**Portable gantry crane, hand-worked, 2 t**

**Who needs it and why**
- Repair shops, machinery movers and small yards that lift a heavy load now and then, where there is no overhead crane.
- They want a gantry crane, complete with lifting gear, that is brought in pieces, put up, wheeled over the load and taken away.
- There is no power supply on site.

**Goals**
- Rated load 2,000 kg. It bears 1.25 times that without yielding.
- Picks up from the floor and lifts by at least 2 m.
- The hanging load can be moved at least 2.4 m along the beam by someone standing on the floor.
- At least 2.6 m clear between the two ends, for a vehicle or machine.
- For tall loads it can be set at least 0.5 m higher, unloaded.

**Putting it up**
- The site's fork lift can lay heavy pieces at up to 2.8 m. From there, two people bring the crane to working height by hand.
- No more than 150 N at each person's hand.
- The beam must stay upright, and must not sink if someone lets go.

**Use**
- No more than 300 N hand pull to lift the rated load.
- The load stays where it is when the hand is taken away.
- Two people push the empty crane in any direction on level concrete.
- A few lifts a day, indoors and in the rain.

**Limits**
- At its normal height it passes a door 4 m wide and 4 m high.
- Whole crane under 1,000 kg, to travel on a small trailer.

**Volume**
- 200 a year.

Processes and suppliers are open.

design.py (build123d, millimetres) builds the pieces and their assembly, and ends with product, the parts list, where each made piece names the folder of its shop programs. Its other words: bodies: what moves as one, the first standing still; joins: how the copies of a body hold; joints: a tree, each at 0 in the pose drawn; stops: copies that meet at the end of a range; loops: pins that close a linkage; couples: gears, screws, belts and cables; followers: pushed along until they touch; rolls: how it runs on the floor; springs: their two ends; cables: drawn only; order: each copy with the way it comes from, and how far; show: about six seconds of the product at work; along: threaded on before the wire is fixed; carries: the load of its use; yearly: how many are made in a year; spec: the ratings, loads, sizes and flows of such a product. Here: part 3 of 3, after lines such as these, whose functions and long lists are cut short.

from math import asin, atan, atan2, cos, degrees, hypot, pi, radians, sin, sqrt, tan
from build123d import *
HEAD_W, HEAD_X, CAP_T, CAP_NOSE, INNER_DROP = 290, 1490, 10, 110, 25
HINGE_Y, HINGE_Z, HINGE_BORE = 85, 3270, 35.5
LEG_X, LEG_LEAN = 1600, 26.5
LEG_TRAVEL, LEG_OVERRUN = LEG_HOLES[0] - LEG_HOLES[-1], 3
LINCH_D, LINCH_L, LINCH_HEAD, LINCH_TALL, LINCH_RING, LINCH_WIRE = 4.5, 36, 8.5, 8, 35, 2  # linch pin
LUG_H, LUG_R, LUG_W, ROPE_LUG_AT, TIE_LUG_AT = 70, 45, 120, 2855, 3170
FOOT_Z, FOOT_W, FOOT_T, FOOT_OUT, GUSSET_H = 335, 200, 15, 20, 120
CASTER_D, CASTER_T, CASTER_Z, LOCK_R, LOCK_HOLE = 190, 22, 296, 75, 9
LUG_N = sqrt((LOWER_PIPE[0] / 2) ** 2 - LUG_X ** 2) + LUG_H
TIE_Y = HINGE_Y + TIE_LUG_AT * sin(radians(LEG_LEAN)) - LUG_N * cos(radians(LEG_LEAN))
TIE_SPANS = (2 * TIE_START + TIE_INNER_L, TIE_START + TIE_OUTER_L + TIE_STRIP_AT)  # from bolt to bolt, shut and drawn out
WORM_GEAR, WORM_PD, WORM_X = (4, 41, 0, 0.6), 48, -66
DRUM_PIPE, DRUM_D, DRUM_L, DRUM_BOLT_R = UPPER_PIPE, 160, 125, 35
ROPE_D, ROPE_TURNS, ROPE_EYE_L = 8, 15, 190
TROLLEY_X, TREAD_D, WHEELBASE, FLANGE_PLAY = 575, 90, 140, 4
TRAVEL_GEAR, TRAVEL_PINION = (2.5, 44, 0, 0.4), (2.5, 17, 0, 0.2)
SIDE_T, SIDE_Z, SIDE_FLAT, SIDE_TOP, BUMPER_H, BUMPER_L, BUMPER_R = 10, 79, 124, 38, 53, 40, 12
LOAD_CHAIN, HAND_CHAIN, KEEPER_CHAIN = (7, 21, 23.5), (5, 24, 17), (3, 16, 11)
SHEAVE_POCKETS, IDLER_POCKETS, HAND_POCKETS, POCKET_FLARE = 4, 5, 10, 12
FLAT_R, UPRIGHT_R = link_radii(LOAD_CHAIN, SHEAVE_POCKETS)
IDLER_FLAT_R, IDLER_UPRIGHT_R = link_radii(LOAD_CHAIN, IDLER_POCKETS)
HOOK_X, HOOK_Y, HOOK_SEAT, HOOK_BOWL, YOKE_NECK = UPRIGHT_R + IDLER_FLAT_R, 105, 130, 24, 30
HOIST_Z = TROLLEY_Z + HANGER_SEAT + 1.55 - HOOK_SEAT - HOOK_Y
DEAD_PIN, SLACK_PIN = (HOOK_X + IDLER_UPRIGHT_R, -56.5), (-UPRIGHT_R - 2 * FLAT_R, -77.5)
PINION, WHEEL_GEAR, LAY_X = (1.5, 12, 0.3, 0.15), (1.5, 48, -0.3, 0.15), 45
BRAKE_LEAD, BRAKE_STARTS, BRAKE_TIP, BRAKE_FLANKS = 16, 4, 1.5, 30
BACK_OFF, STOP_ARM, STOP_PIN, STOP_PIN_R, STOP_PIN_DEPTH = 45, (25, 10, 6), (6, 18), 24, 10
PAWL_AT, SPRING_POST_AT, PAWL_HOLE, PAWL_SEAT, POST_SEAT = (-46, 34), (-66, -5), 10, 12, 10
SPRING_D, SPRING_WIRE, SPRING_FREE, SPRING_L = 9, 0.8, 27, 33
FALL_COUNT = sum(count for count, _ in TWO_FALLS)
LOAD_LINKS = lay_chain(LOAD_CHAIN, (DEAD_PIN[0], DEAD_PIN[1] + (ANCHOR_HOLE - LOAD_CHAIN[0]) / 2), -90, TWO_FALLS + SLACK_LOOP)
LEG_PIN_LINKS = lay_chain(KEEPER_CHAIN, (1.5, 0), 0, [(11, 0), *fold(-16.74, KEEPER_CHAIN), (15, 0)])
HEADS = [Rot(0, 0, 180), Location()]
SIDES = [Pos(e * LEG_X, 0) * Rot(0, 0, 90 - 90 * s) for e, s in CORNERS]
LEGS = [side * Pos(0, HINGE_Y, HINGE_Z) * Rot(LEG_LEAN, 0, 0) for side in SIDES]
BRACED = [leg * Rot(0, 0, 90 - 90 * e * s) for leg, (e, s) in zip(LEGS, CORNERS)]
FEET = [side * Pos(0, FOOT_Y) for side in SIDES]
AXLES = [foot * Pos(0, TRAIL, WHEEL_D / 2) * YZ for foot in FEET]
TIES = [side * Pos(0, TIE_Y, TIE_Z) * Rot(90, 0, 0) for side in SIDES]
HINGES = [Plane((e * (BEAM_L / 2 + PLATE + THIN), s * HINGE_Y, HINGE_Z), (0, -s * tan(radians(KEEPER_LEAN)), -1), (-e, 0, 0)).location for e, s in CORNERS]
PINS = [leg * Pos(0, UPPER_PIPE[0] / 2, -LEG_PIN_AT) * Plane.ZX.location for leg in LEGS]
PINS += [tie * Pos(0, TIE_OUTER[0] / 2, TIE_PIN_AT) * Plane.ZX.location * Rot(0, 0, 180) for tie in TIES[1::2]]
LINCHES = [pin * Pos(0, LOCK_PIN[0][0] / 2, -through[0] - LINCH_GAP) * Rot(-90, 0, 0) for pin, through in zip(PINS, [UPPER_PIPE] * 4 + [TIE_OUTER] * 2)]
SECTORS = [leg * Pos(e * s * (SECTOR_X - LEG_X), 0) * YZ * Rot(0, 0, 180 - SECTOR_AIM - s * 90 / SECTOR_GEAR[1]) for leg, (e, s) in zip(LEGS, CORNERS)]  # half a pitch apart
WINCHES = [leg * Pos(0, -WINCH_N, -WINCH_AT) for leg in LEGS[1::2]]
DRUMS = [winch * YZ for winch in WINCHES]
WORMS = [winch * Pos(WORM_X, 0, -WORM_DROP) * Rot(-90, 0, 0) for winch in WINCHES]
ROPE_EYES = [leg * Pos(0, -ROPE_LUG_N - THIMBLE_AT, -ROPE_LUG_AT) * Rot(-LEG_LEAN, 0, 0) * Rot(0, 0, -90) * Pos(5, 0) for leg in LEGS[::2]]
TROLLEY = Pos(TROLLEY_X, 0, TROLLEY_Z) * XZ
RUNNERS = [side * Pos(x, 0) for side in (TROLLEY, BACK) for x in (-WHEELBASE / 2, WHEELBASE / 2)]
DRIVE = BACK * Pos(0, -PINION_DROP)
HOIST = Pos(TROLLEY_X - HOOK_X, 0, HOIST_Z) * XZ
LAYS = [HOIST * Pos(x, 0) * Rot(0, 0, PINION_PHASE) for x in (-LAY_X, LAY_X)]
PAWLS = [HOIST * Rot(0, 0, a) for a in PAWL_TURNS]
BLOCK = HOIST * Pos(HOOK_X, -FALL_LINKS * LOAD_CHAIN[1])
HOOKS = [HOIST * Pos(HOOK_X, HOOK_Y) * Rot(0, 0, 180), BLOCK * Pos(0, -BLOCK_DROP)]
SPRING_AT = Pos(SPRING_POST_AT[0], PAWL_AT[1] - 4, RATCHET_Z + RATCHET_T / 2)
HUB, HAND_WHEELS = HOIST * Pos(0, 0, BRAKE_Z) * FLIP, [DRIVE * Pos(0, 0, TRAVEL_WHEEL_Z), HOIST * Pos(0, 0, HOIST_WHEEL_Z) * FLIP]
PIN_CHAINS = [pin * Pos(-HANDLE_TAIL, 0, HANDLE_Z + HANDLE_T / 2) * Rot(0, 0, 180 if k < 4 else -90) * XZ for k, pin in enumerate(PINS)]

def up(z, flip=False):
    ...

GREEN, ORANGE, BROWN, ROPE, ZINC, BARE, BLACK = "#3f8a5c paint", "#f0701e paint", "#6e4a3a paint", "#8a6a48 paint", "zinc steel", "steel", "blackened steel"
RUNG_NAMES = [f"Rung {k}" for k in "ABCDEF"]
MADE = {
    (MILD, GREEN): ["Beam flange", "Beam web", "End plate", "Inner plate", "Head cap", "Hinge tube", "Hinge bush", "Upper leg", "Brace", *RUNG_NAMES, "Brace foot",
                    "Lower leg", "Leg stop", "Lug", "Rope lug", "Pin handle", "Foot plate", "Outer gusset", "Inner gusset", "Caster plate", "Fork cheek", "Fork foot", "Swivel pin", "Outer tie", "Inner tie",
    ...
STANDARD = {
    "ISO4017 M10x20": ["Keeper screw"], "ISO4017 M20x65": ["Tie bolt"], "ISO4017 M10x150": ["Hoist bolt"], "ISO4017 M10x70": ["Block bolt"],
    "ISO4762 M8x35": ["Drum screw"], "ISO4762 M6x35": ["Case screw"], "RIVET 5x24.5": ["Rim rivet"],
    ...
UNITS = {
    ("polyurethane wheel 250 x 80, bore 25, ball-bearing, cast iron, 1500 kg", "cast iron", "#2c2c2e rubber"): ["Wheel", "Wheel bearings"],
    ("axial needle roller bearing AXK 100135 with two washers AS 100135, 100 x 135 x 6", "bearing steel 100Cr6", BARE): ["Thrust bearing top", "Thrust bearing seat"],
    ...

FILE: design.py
pieces = {name: {"folder": name.lower().replace(" ", "_"), "material": material, "finish": finish} for (material, finish), names in MADE.items() for name in names}
pieces |= {name: {"bought": size} for size, names in STANDARD.items() for name in names}
pieces |= {name: {"bought": unit, "material": material, "finish": finish} for (unit, material, finish), names in UNITS.items() for name in names}
for name, finish in {"Keeper screw": BROWN, **dict.fromkeys(["Tie bolt", "Tie nut", "Kingpin nut", "Axle nut", "Axle washer", "Drum screw"], GREEN)}.items():
    pieces[name] |= {"material": "bolt steel 23MnB4", "finish": finish}
pieces["Linch ring"]["flexible"] = True

# Bodies, joins, joints and order of assembly. Keeper screws and drum screws are set with thread locker
# All welds are MIG, made in jigs before painting; the order lists each with the group that it belongs to

bodies, joins, joints, stops, loops, couples, cables, order = {"beam": ["Beam web-1"]}, [], [], [], [], [], [], []
X, Y, Z = Vector(1, 0, 0), Vector(0, 1, 0), Vector(0, 0, 1)


def of(i, *names, each=1):
    """The copies in set i (from 0), where a set holds each of every name."""
    return [f"{name}-{i * each + k + 1}" for name in names for k in range(each)]

def point(frame, *at):
    return [round(v, 3) for v in (frame * Pos(*at or (0, 0, 0))).position]


def way(frame, direction):
    return [round(v, 6) for v in Plane(frame).from_local_coords(direction) - frame.position]


def join(kind, firsts, seconds):
    joins.extend([a, b, kind] for a in firsts for b in seconds)


def joint(name, kind, on, moves, frame, axis, held, **more):
    bodies[moves] = held
    joints.append({"name": name, "type": kind, "on": on, "moves": moves, "at": point(frame), "axis": way(frame, axis), **more})


def drawn_link(size, finish, frame, body):
    a, b = (size[1] + size[0]) / 2, (size[2] - size[0]) / 2
    round_it = [(a, 0, Y), (0, b, -X), (-a, 0, -Y), (0, -b, X), (a, 0, Y)]
    return {"d": size[0], "finish": finish, "through": [[body, point(frame, x, y, 0), way(frame, heading)] for x, y, heading in round_it]}


def put(names, frame, direction, travel):
    return {"put": names, "from": way(frame, direction), "travel": travel}


def group(name, first, steps, frame, direction, travel):
    """Steps that build a group aside, and put it in."""
    return [{"group": name, "steps": [{"put": first}, *steps]}, put(["@" + name], frame, direction, travel)]


WORLD = Location()
order += [{"put": ["Beam flange-1"]}, put(["Beam web-1"], WORLD, Z, 50), put(["Beam flange-2"], WORLD, Z, 50)]
join("weld", ["Beam web-1"], of(0, "Beam flange", "End plate", each=2) + of(0, "Inner plate", each=4))
for h, head in enumerate(HEADS):
    inner = of(h, "Inner plate", each=2)
    join("weld", of(h, "End plate", "Head cap"), ["Beam flange-2"])
    join("weld", of(h, "End plate"), ["Beam flange-1"])
    join("weld", of(h, "Head cap"), of(h, "End plate") + inner)
    order += [put(inner[:1], head, Y, 150), put(inner[1:], head, -Y, 150), put(of(h, "End plate"), head, X, 50), put(of(h, "Head cap"), head, Z, 50)]
join("glue", ["Rating plate-1"], ["Beam web-1"])
order.append(put(["Rating plate-1"], WORLD, -Y, 100))


PIN_COPIES = of(0, "Lock pin", each=4) + of(0, "Tie pin", each=2)


def drawn(pin):
    return {f"{pin} ring": 170, f"{pin} linch": 100, pin: 150}


def unpinned(end):
    """What lets one end of the crane spread: its tie pin is drawn, and its lower legs stay pinned."""
    return drawn(f"{end} tie pin") | {f"{end} front lower leg": 0, f"{end} rear lower leg": 0}


def lock_pin(i, name, on, chain, tube):
    """A linch pin keeps the pin in, and a chain tacked to the pipe keeps it at hand."""
    pin, linch = [PIN_COPIES[i]], of(i, "Linch pin", "Linch ring")
    join("weld", pin, of(i, "Pin handle"))
    join("weld", chain, tube)
    bodies[on] += chain
    cables.extend(drawn_link(KEEPER_CHAIN, GREEN, PIN_CHAINS[i] * link, body) for link, body in zip(LEG_PIN_LINKS, (name, on)))
    joint(name, "slide", on, name, PINS[i], Z, pin + of(i, "Pin handle"), range=[0, 150], comes_out=True, after={f"{name} ring": 170, f"{name} linch": 100}, holds_by=linch[:1] + tube)
    joint(f"{name} linch", "slide", name, f"{name} linch", LINCHES[i], Z, linch[:1], range=[0, 100], comes_out=True, after={f"{name} ring": 170}, holds_by=linch[1:] + pin)
    joint(f"{name} ring", "hinge", f"{name} linch", f"{name} ring", LINCHES[i] * up(LINCH_TALL / 2), X, linch[1:], range=[0, 170], holds_by=linch)
    return [*group(name, pin, [put(of(i, "Pin handle"), PINS[i], Z, 20)], PINS[i], Z, 170), put(linch, LINCHES[i], Z, 60)]


def lean(span):
    """How far the legs have swung from working height when the tie's bolts are span apart."""
    return degrees(asin((span / 2 - HINGE_Y) / hypot(TIE_LUG_AT, LUG_N)) + atan2(LUG_N, TIE_LUG_AT)) - LEG_LEAN


def winch(w, name, leg):
    """The worm winch on rear leg w: its frame, drum and crank."""
    drum, worm, cheeks, bearers, flanges = DRUMS[w], WORMS[w], *(of(w, n, each=2) for n in ("Winch cheek", "Worm bearer", "Drum flange"))
    worm_bushes, drum_bushes, lower = of(w, "Bush", each=2), of(w + 2, "Bush", each=2), of(2 * w + 1, "Lower leg")
    join("weld", lower, bearers[:1] + of(w, "Winch stay"))
    join("weld", cheeks, bearers + of(w, "Winch stay"))
    join("weld", of(w, "Drum barrel"), flanges)
    join("weld", of(w, "Crank arm"), of(w, "Worm shaft", "Crank grip"))
    join("press", of(w, "Worm pin"), of(w, "Worm", "Worm shaft"))
    join("snap", of(w, "Drum circlip"), of(w, "Drum axle"))
    join("linked", of(w, "Rope coil"), of(w, "Drum barrel"))
    joins.extend([bush, seat, "press"] for bush, seat in zip(worm_bushes + drum_bushes, bearers + of(w, "Worm wheel") + flanges[1:]))
    bodies[leg] += cheeks + bearers + worm_bushes + of(w, "Winch stay")
    joint(f"{name} drum axle", "hinge", leg, f"{name} drum axle", drum, Z, of(w, "Drum axle", "Drum circlip"))  # free in the cheeks, where it grips more than in the bronze
    joint(f"{name} crank", "hinge", leg, f"{name} crank", worm, Z, of(w, "Worm", "Worm pin", "Worm spacer", "Worm shaft", "Crank arm", "Crank grip"), holds_by=of(w, "Worm", "Worm wheel"), after=unpinned(name))
    joint(f"{name} drum", "hinge", leg, f"{name} drum", drum, Z, of(w, "Worm wheel", "Drum barrel", "Rope coil") + flanges + drum_bushes + of(w, "Drum screw", each=4))
    couples.append({"follows": f"{name} drum", "drive": f"{name} crank", "ratio": -1 / WORM_GEAR[1], "between": of(w, "Worm wheel", "Worm")})
    frame = [put(bearers[:1] + of(w, "Winch stay"), worm, -Z, 50), put(cheeks[:1], drum, -Z, 50), put(bearers[1:], worm, -Z, 50), put(cheeks[1:], drum, Z, 50)]
    works = [put(worm_bushes[:1], worm, -Z, 60), put(worm_bushes[1:], worm, Z, 60), put(of(w, "Worm spacer"), worm, -Y, 150), put(of(w, "Worm"), worm, -Y, 150),
             *group(f"{name} crank", of(w, "Worm shaft"), [put(of(w, "Crank arm"), worm, Z, 30), put(of(w, "Crank grip"), worm, Z, 30)], worm, Z, 400),
             put(of(w, "Worm pin"), worm, X, 45),
             *group(f"{name} drum", of(w, "Drum barrel"), [
                 put(flanges[:1], drum, -Z, 30), put(flanges[1:], drum, Z, 30), put(of(w, "Worm wheel"), drum, -Z, 30), put(of(w, "Drum screw", each=4), drum, -Z, 50),
                 put(drum_bushes[:1], drum, -Z, 30), put(drum_bushes[1:], drum, Z, 30), {"put": of(w, "Rope coil"), "in_place": "wound"}], drum, Y * 5 - X, 300),
             put(of(w, "Drum axle"), drum, -Z, 240), put(of(w, "Drum circlip"), drum, Z, 20)]
    return frame, works


NAMES = ["left front", "left rear", "right front", "right rear"]
LEG_RANGE = [-LEG_OVERRUN, LEG_TRAVEL + LEG_OVERRUN]
for i, name in enumerate(NAMES):
    leg, foot, hinge, axle, rear = LEGS[i], FEET[i], HINGES[i], AXLES[i], i % 2
    upper, lower, caster = f"{name} leg", f"{name} lower leg", f"{name} caster"
    rungs, bushes, gussets, cheeks = of(i, *RUNG_NAMES), of(i, "Hinge bush", each=2), of(i, "Outer gusset", "Inner gusset", each=2), of(i, "Fork cheek", each=2)
    lugs, soles, end = of(i, "Lug", each=2) + ([] if rear else of(i // 2, "Rope lug")), of(i, "Fork foot", each=2), name.split()[0]
    join("weld", of(i, "Hinge pin"), of(i, "Keeper"))
    join("weld", of(i, "Hinge tube"), bushes + of(i, "Upper leg", "Brace", "Sector"))
    join("weld", of(i, "Upper leg", "Brace"), rungs + of(i, "Brace foot"))
    join("weld", of(i, "Lower leg"), gussets + lugs + of(i, "Leg stop"))
    join("press", of(i, "Leg stop pin"), of(i, "Upper leg"))
    join("weld", of(i, "Foot plate"), gussets + of(i, "Lower leg", "Kingpin"))
    join("weld", of(i, "Caster plate"), cheeks)
    join("press", of(i, "Caster plate"), of(i, "Taper bearing cup"))
    joins.extend([cheek, sole, "weld"] for cheek, sole in zip(cheeks, soles))
    joint(upper, "hinge", "beam", upper, leg, X, of(i, "Upper leg", "Hinge tube", "Brace", "Brace foot", "Sector", "Leg stop pin") + rungs + bushes, range=[lean(span) for span in TIE_SPANS],
          after=unpinned(end), holds_by=of(i // 2, "Tie pin", "Inner tie"))
    # The lower legs are reset with a jack under the brace foot; the lock pin carries the load, the stop only keeps the leg in
    joint(lower, "slide", upper, lower, leg, -Z, of(i, "Lower leg", "Leg stop", "Foot plate", "Kingpin", "Kingpin washer", "Kingpin nut", "Thrust bearing top", "Taper bearing cone", "Tie bolt", "Tie nut") + gussets + lugs,
          range=LEG_RANGE, after=drawn(f"{name} pin") | drawn(f"{end} tie pin"), holds_by=of(i, "Lock pin", "Lower leg"))
    stops += [{"joint": lower, "at": at, "between": of(i, "Leg stop", "Leg stop pin")} for at in LEG_RANGE]
    joint(f"{name} swivel lock", "slide", lower, f"{name} swivel pin", foot * Pos(0, LOCK_R, FOOT_Z), Z, of(i, "Swivel pin"), range=[0, 40], comes_out=True)
    joint(caster, "hinge", lower, caster, foot * up(CASTER_Z), Z, cheeks + soles + of(i, "Caster plate", "Thrust bearing seat", "Taper bearing cup", "Wheel axle", "Wheel bearings", "Axle washer", "Axle nut"),
          after={f"{name} swivel lock": 40})
    joint(f"{name} wheel", "hinge", caster, f"{name} wheel", axle, Z, of(i, "Wheel"))
    winch_frame, winch_works = winch(i // 2, end, lower) if rear else ([], [])
    order += [
        *group(upper, of(i, "Hinge tube"), [
            put(bushes[:1], hinge, -Z, 50), put(bushes[1:], hinge, Z, 50), put(of(i, "Upper leg"), leg, -Z, 80), put(of(i, "Brace"), leg, -Z, 80),
            put(rungs, leg, Y, 100), put(of(i, "Brace foot"), BRACED[i], X, 100), put(of(i, "Sector"), SECTORS[i], X, 60), put(of(i, "Leg pin chain"), PINS[i], Z, 200)], SIDES[i], Y, 300),
        *group(f"{name} hinge pin", of(i, "Hinge pin"), [put(of(i, "Keeper"), hinge, -Z, 30)], hinge, -Z, 650), put(of(i, "Keeper screw"), hinge, -Z, 40),
        *group(lower, of(i, "Foot plate"), [
            put(of(i, "Kingpin"), foot, -Z, 30), put(of(i, "Lower leg"), foot, Z, 30), put(gussets[:2], foot, Y + Z, 100), put(gussets[2:], foot, -Y, 150), put(lugs, leg, -Y, 100),
            put(of(i, "Leg stop"), leg, Z, 60), *winch_frame, *winch_works, put(of(i, "Thrust bearing top", "Thrust bearing seat"), foot, -Z, 80),
            *group(caster, of(i, "Caster plate"), [put(cheeks, foot, -Z, 30), put(soles, foot, -Z, 30), put(of(i, "Taper bearing cup", "Taper bearing cone"), foot, -Z, 60)], foot, -Z, 80),
            put(of(i, "Kingpin washer"), foot, -Z, 50), put(of(i, "Kingpin nut"), foot, -Z, 50), put(of(i, "Wheel", "Wheel bearings"), foot, Y, 250),
            put(of(i, "Wheel axle"), axle, -Z, 160), put(of(i, "Axle washer"), axle, Z, 50), put(of(i, "Axle nut"), axle, Z, 50), put(of(i, "Swivel pin"), foot, Z, 40)], leg, -Z, 1750),
        *lock_pin(i, f"{name} pin", upper, of(i, "Leg pin chain"), of(i, "Upper leg")), put(of(i, "Leg stop pin"), leg, Y, 130)]

# Degrees of each leg for a degree of the drum at working height. It grows as the legs spread, and the rope only pulls: weight spreads them
SPREAD = (DRUM_PIPE[0] + ROPE_D) / 4 / (HINGE_Z - ROPE_EYES[0].position.Z)
for t, name in enumerate(("left", "right")):
    front, rear, strips = 2 * t, 2 * t + 1, of(t, "Tie strip", each=4)
    halves = {k: of(t, tube) + of(k, "Tie cap", "Tie tongue") for k, tube in ((front, "Inner tie"), (rear, "Outer tie"))}
    welding = {k: [put(half[1:2], TIES[k], -Z, 30), put(half[2:], TIES[k], -Z, 30)] for k, half in halves.items()}
    welding[rear].append(put(of(t, "Tie pin chain"), PINS[4 + t], Z, 300))
    welding[front] += [put(of(t, "Tie collar"), TIES[front], Z, 2050), put(strips, TIES[front], Z, 350)]  # the collar is welded last, to the outer pipe
    for half in halves.values():
        join("weld", half[1:2], half[::2])
    join("weld", of(t, "Tie collar"), of(t, "Outer tie"))
    join("weld", strips, of(t, "Inner tie"))
    join("linked", of(t, "Rope eye"), of(t, "Rope lug"))
    bodies[f"{name} front lower leg"] += of(t, "Rope eye")
    joint(f"{name} tie", "hinge", f"{name} rear lower leg", f"{name} outer tie", TIES[rear], X, halves[rear] + of(t, "Tie collar"))  # the lock nuts are only snug, so that the ties pivot
    joint(f"{name} spread", "slide", f"{name} outer tie", f"{name} inner tie", TIES[rear], Z, halves[front] + strips, range=[span - 2 * TIE_Y for span in TIE_SPANS], after=unpinned(name))
    for span, pair in zip(TIE_SPANS, (of(t, "Inner tie") + of(rear, "Tie cap"), strips[:1] + of(t, "Tie collar"))):
        stops += [{"joint": f"{name} spread", "at": span - 2 * TIE_Y, "between": pair}, {"joint": f"{name} front leg", "at": lean(span), "between": pair}]
    couples += [{"follows": f"{name} front leg", "drive": f"{name} drum", "ratio": -SPREAD, "cable": True},
                {"follows": f"{name} rear leg", "drive": f"{name} front leg", "ratio": 1, "between": of(rear, "Sector") + of(front, "Sector")}]
    loops.append({"between": [f"{name} inner tie", f"{name} front lower leg"], "at": point(TIES[front]), "axis": [1, 0, 0]})
    off_drum, eye = WINCHES[t] * Rot(-LEG_LEAN, 0, 0) * Pos(20, 0, -(DRUM_PIPE[0] + 3 * ROPE_D) / 2), ROPE_EYES[t] * Pos(ROPE_EYE_L, 0)
    run = [("drum", point(off_drum)), ("rear leg", point(off_drum, 0, -60, 0)), ("front leg", point(eye, 60, 0, 0)), ("front lower leg", point(eye))]
    cables.append({"d": ROPE_D, "finish": ROPE, "through": [[f"{name} {body}", at, list((eye.position - off_drum.position).normalized())] for body, at in run]})
    order += [*group(f"{name} tie", halves[rear][:1], welding[rear] + group(f"{name} inner tie", halves[front][:1], welding[front], TIES[front], -Z, 2050), WORLD, -Z, 150),
              *[step for k in halves for step in (put(of(k, "Tie bolt"), TIES[k], -X, 90), put(of(k, "Tie nut"), TIES[k], X, 50))],
              *lock_pin(4 + t, f"{name} tie pin", f"{name} outer tie", of(t, "Tie pin chain"), of(t, "Outer tie")), {"put": of(t, "Rope eye"), "in_place": "tied"}]

# Trolley

RUNNER_WHEELS, DRIVE_BUSHES = of(0, "Plain wheel", "Toothed wheel", each=2), of(4, "Bush", each=2)
TRAVEL = HEAD_X - SIDE_FLAT - BUMPER_R - SIDE_T
HOIST_FRAME = [*of(0, "Gear plate", "Brake plate", "Stripper", "Roller axle", "Chain roller", "Yoke stop", "Gear case", "Brake cover", "Wheel cover", "Hook yoke", "Hook", "Hoist chain", "Load chain"),
               *of(0, "Sheave outer ring", "Anchor link", "Anchor pin", "Anchor clip", "Case dowel", "Case screw", "Cover spacer", "Hoist bolt", "Hoist nut", each=2),
               *of(0, "Pawl spring", "Pawl pin", "Pawl nut", "Pawl clip", "Spring post", each=2), *of(0, "Stay", each=6), *of(0, "Gear bearing", each=5)]
RIMS = [of(k, "Wheel rim", each=2) + of(k, "Rim rivet", each=4) for k in (0, 1)]
# Only its weight keeps the trolley on its track; it can be lifted until its sleeves meet the flange
joint("travel", "slide", "beam", "trolley", TROLLEY, X, [
    *of(0, "Front side plate", "Rear side plate", "Hanger", "Pinion housing", "Travel chain"), *of(0, "Stub axle", "Runner inner ring", "Circlip", "Sleeve", each=4),
    *of(0, "Load pin", "Load pin washer", "Load pin nut", "Chain guide", each=2), *DRIVE_BUSHES, *HOIST_FRAME], range=[-TRAVEL - TROLLEY_X, TRAVEL - TROLLEY_X], lifts_off=True)
joint("travel wheel", "hinge", "trolley", "travel wheel", DRIVE, Z, of(0, "Travel pinion", "Travel wheel", "Shaft washer", "Shaft nut") + RIMS[0])
fit_runner = []
for k, runner in enumerate(RUNNERS):
    joint(f"runner {k + 1}", "hinge", "trolley", f"runner {k + 1}", runner, Z, [RUNNER_WHEELS[k], *of(k, "Runner outer ring")])
    join("weld", of(k, "Stub axle"), of(0, "Rear side plate" if k > 1 else "Front side plate"))
    join("snap", of(k, "Circlip"), of(k, "Stub axle"))
    join("press", of(k, "Runner inner ring"), of(k, "Stub axle"))
    join("press", of(k, "Runner outer ring"), [RUNNER_WHEELS[k]])
    fit_runner += [[*group(f"runner {k + 1}", [RUNNER_WHEELS[k]], [put(of(k, "Runner inner ring", "Runner outer ring"), runner, Z, 50)], runner, -Z, 60), put(of(k, "Circlip"), runner, -Z, 20)]]
ROLL = radians(TREAD_D / 2)
couples += [{"follows": f"runner {k + 1}", "drive": "travel wheel", "ratio": -TRAVEL_PINION[1] / TRAVEL_GEAR[1], "between": [RUNNER_WHEELS[k], "Travel pinion-1"]} for k in (2, 3)]
couples += [{"follows": "travel", "drive": "runner 3", "ratio": -ROLL, "friction": True, "between": ["Beam flange-1", RUNNER_WHEELS[2]]}]
couples += [{"follows": f"runner {k + 1}", "drive": "travel", "ratio": 1 / ROLL, "friction": True, "between": [RUNNER_WHEELS[k], "Beam flange-1"]} for k in (0, 1)]
join("weld", ["Rear side plate-1"], ["Pinion housing-1", *of(0, "Chain guide", each=2)])
join("press", ["Pinion housing-1"], DRIVE_BUSHES)

# Hoist

joint("hoist", "hinge", "trolley", "pinion shaft", HOIST, Z, [*of(0, "Pinion shaft", "Brake hub", "Hub pin", "Stop arm", "Hub washer", "Hub nut"), *of(0, "Friction disc", each=2)],
      holds_by=["Friction disc-2", "Ratchet-1"])
joint("brake", "screw", "pinion shaft", "hoist wheel", HOIST, Z, ["Hoist wheel-1", "Stop pin-1", *RIMS[1]], pitch=BRAKE_LEAD, range=[-BACK_OFF, 0])
joint("ratchet", "hinge", "trolley", "ratchet", HOIST, Z, ["Ratchet-1"], holds_by=["Pawl-1", "Ratchet-1"])
joint("sheave", "hinge", "trolley", "sheave", HOIST, Z, [*of(0, "Load sheave", "Load gear"), *of(0, "Sheave inner ring", each=2), "Circlip-5"])
for k, lay in enumerate(LAYS):
    joint(f"layshaft {k + 1}", "hinge", "trolley", f"layshaft {k + 1}", lay, Z, of(k, "Layshaft", "Lay gear"))
    couples.append({"follows": f"layshaft {k + 1}", "drive": "hoist", "ratio": -PINION[1] / WHEEL_GEAR[1], "between": [*of(k, "Lay gear"), "Pinion shaft-1"]})
    join("press", of(k, "Sheave inner ring"), ["Load sheave-1"])
    join("stake", RIMS[k][2:], RIMS[k][:2] + of(0, ("Travel wheel", "Hoist wheel")[k]))
    joint(f"pawl {k + 1}", "hinge", "trolley", f"pawl {k + 1}", PAWLS[k] * Pos(*PAWL_AT), Z, of(k, "Pawl"), range=[-10, 0])  # as far as the teeth lift it, and a little more
FALL_TOP = HOIST * Pos(*DEAD_PIN) * Pos(0, -7.5)
LIFT = SHEAVE_POCKETS * LOAD_CHAIN[1] / 360  # mm of hook for a degree of the sheave, on two falls
# From the block just under the hoist to the hook just over the floor; the slack loop lengthens on lifting and ends just over the floor
joint("hook", "cord", "trolley", "hook block", FALL_TOP, -Y, [*of(0, "Block cheek", "Block bolt", "Block nut", each=2), *of(0, "Block washer", each=4), "Idler axle-1", "Stay-7", "Hook yoke-2"],
      range=[-1400, 800])
joint("idler", "hinge", "hook block", "idler", BLOCK, Z, of(0, "Idler", "Idler bearing"))
joint("hook swivel", "hinge", "hook block", "hook", HOOKS[1], Y, ["Hook-2"])

couples += [{"follows": "sheave", "drive": "layshaft 1", "ratio": -PINION[1] / WHEEL_GEAR[1], "between": ["Load gear-1", "Layshaft-1"]},
            {"follows": "hook", "drive": "sheave", "ratio": -LIFT, "drum": "Load sheave-1"}]
FALLS = [HOIST * link for link in LOAD_LINKS[:FALL_COUNT]]
cables += [drawn_link(LOAD_CHAIN, BLACK, link, "trolley" if link.position.Z > (HOIST_Z + BLOCK.position.Z) / 2 else "hook block") for link in FALLS]
cables.insert(0, {"d": LOAD_CHAIN[0], "finish": BLACK, "through": [
    ["trolley", point(FALL_TOP), [0, 0, -1]], ["hook block", point(BLOCK, IDLER_UPRIGHT_R, 0, 0), [0, 0, -1]], ["hook block", point(BLOCK, 0, -IDLER_UPRIGHT_R - (LOAD_CHAIN[2] - LOAD_CHAIN[0]) / 2, 0), [-1, 0, 0]],
    ["hook block", point(BLOCK, -IDLER_FLAT_R, 0, 0), [0, 0, 1]], ["trolley", point(HOIST, UPRIGHT_R, -LOAD_CHAIN[1], 0), [0, 0, 1]]]})
join("press", ["Gear plate-1"], of(0, "Gear bearing", "Case dowel", each=2))
join("press", ["Gear case-1"], of(0, "Gear bearing", each=5)[2:])
join("press", ["Brake plate-1"], [*of(0, "Pawl pin", "Spring post", each=2), "Yoke stop-1"])
join("press", ["Hoist wheel-1"], ["Stop pin-1"])
join("press", ["Hub pin-1"], ["Brake hub-1", "Pinion shaft-1"])
join("snap", ["Circlip-5"], ["Load sheave-1"])
join("press", ["Idler-1"], ["Idler bearing-1"])
join("linked", ["Hook-1"], ["Hanger-1"])


def front(*names, travel=70):
    return put(list(names), HOIST, Z, travel)


def back(*names, travel=70):
    return put(list(names), HOIST, -Z, travel)


def riveted(k):
    """The steps that give hand wheel k its rims."""
    return [put(RIMS[k][:1], HAND_WHEELS[k], -Z, 30), put(RIMS[k][1:2], HAND_WHEELS[k], Z, 30), put(RIMS[k][2:], HAND_WHEELS[k], Z, 40)]


def into_cover(k, name, aside):
    """A piece of pawl k goes down into the brake cover, and then sideways into its place."""
    return {"put": of(k, name), "path": [way(PAWLS[k], -X * aside), way(HOIST, -Z * 40)]}


order += [
    *group("front of trolley", ["Front side plate-1"], [back(*of(0, "Stub axle", each=2)), *fit_runner[0], *fit_runner[1]], HOIST, Z, 100),
    *group("rear of trolley", ["Rear side plate-1"], [
        front(*of(1, "Stub axle", each=2)), back("Pinion housing-1", *of(0, "Chain guide", each=2)), front(DRIVE_BUSHES[0]), back(DRIVE_BUSHES[1]), *fit_runner[2], *fit_runner[3],
        front("Travel pinion-1", travel=150)], HOIST, -Z, 100),
    *group("hoist", ["Brake plate-1"], [
        back("Brake cover-1"), back(*of(0, "Pawl pin", "Spring post", each=2)), front(*of(0, "Pawl nut", each=2)), front("Yoke stop-1"),
        *group("sheave", ["Load sheave-1"], [front("Sheave inner ring-1", "Sheave outer ring-1"), back("Sheave inner ring-2", "Sheave outer ring-2"), put(["Stripper-1"], HOIST, -Y, 60)], HOIST, Z, 90),
        front(*of(0, "Stay", each=6), "Roller axle-1"), front(*of(0, "Anchor link", each=2), "Chain roller-1"), front("Hook yoke-1", "Hook-1"),
        *group("gear plate", ["Gear plate-1"], [front(*of(0, "Gear bearing", "Case dowel", each=2))], HOIST, Z, 70),
        {"put": ["Load chain-1"], "in_place": "threaded"}, back(*of(0, "Anchor pin", each=2)), put(of(0, "Anchor clip", each=2), HOIST, -X, 20),
        front("Load gear-1"), front("Circlip-5"), front("Pinion shaft-1", travel=150),
        front(*of(0, "Layshaft", each=2)), front(*of(0, "Lay gear", each=2)),
        *group("gear case", ["Gear case-1"], [back(*of(0, "Gear bearing", each=5)[2:])], HOIST, Z, 80), front(*of(0, "Case screw", each=2)),
        back("Brake hub-1"), put(["Hub pin-1"], HOIST, -Y, 120), back("Friction disc-1", travel=90), back("Ratchet-1", travel=90), back("Friction disc-2"), back(*of(0, "Pawl", each=2)),
        *[into_cover(k, name, aside) for k in (0, 1) for name, aside in (("Pawl clip", 14), ("Pawl spring", 8.2))],
        front(*of(0, "Hoist bolt", each=2), travel=170), back(*of(0, "Cover spacer", each=2), travel=100),
        {"group": "hoist wheel", "steps": [{"put": ["Hoist wheel-1"]}, *riveted(1), back("Stop pin-1")]}, back("@hoist wheel") | {"lead": BRAKE_LEAD, "at": point(HOIST)},
        back("Stop arm-1"), back("Hub washer-1"), back("Hub nut-1"), {"put": ["Hoist chain-1"], "in_place": "threaded"},
        back("Wheel cover-1", travel=100), back(*of(0, "Hoist nut", each=2)),
        *group("hook block", ["Block cheek-2"], [
            front("Idler axle-1", "Stay-7"), *group("idler", ["Idler-1"], [front("Idler bearing-1")], HOIST, Z, 60), front("Hook yoke-2", "Hook-2"), front("Block cheek-1"),
            front("Block washer-1", "Block washer-3"), back("Block washer-2", "Block washer-4"), front(*of(0, "Block bolt", each=2), travel=90), back(*of(0, "Block nut", each=2))], HOIST, Z, 200),
        {"put": ["Hanger-1"], "turn": {"at": point(HOOKS[0], 0, HOOK_BOWL - HOOK_SEAT, 0), "axis": [1, 0, 0], "angle": 120}, "from": [0, -1, 0], "travel": 200}], HOIST, -Y, 200),
    put(["Sleeve-1", "Sleeve-4"], HOIST, -X, 200), put(["Sleeve-2", "Sleeve-3"], HOIST, X, 200), front(*of(0, "Load pin", each=2), travel=230), back(*of(0, "Load pin washer", each=2)), back(*of(0, "Load pin nut", each=2)),
    *group("travel wheel", ["Travel wheel-1"], riveted(0), HOIST, -Z, 70), back("Shaft washer-1"), back("Shaft nut-1"), {"put": ["Travel chain-1"], "in_place": "threaded"}]

RATED = 2000 * 9.81
product = {
    "name": "Portable self-erecting gantry crane, 2 t", "yearly": 200,
    "pieces": pieces, "bodies": bodies, "joins": joins, "joints": joints, "loops": loops, "couples": couples, "cables": cables, "order": order,
    "stops": stops + [{"joint": "travel", "at": e * TRAVEL - TROLLEY_X, "between": ["Front side plate-1", plate]} for e, plate in ((-1, "Inner plate-1"), (1, "Inner plate-4"))]
    + [{"joint": "brake", "at": -BACK_OFF, "between": ["Stop pin-1", "Stop arm-1"]}],
    "followers": [{"joint": f"pawl {k}", "between": [f"Pawl-{k}", "Ratchet-1"], "toward": 1} for k in (1, 2)],
    "springs": [{"copy": f"Pawl spring-{k}", "from": [f"pawl {k}", point(pawl * SPRING_AT)], "to": ["trolley", point(pawl * SPRING_AT, 0, -SPRING_L, 0)]} for k, pawl in enumerate(PAWLS, 1)],
    "rolls": {"along": [0, 1, 0], "wheels": [[f"{name} wheel", f"Wheel-{i + 1}"] for i, name in enumerate(NAMES)]},
    # The hook's travel is for one turn of the hand wheel
    "spec": {"size": [4100, 3500, 3350], "grams": 870000, "work": [{"drive": "hoist", "by": "arm", "out": "hook", "travel": round(360 * LIFT * (PINION[1] / WHEEL_GEAR[1]) ** 2, 1), "newtons": RATED}]},
    "carries": [{"on": ["Hook-2"], "newtons": RATED}],
    "show": [{"move": {"hoist": 50000, "ratchet": 50000}, "seconds": 1.7}, {"move": {"travel wheel": -5000}, "seconds": 1.7},
             {"move": {"roll": -600}, "seconds": 1.2}, {"move": {"hoist": 0}, "seconds": 1.7}],
}
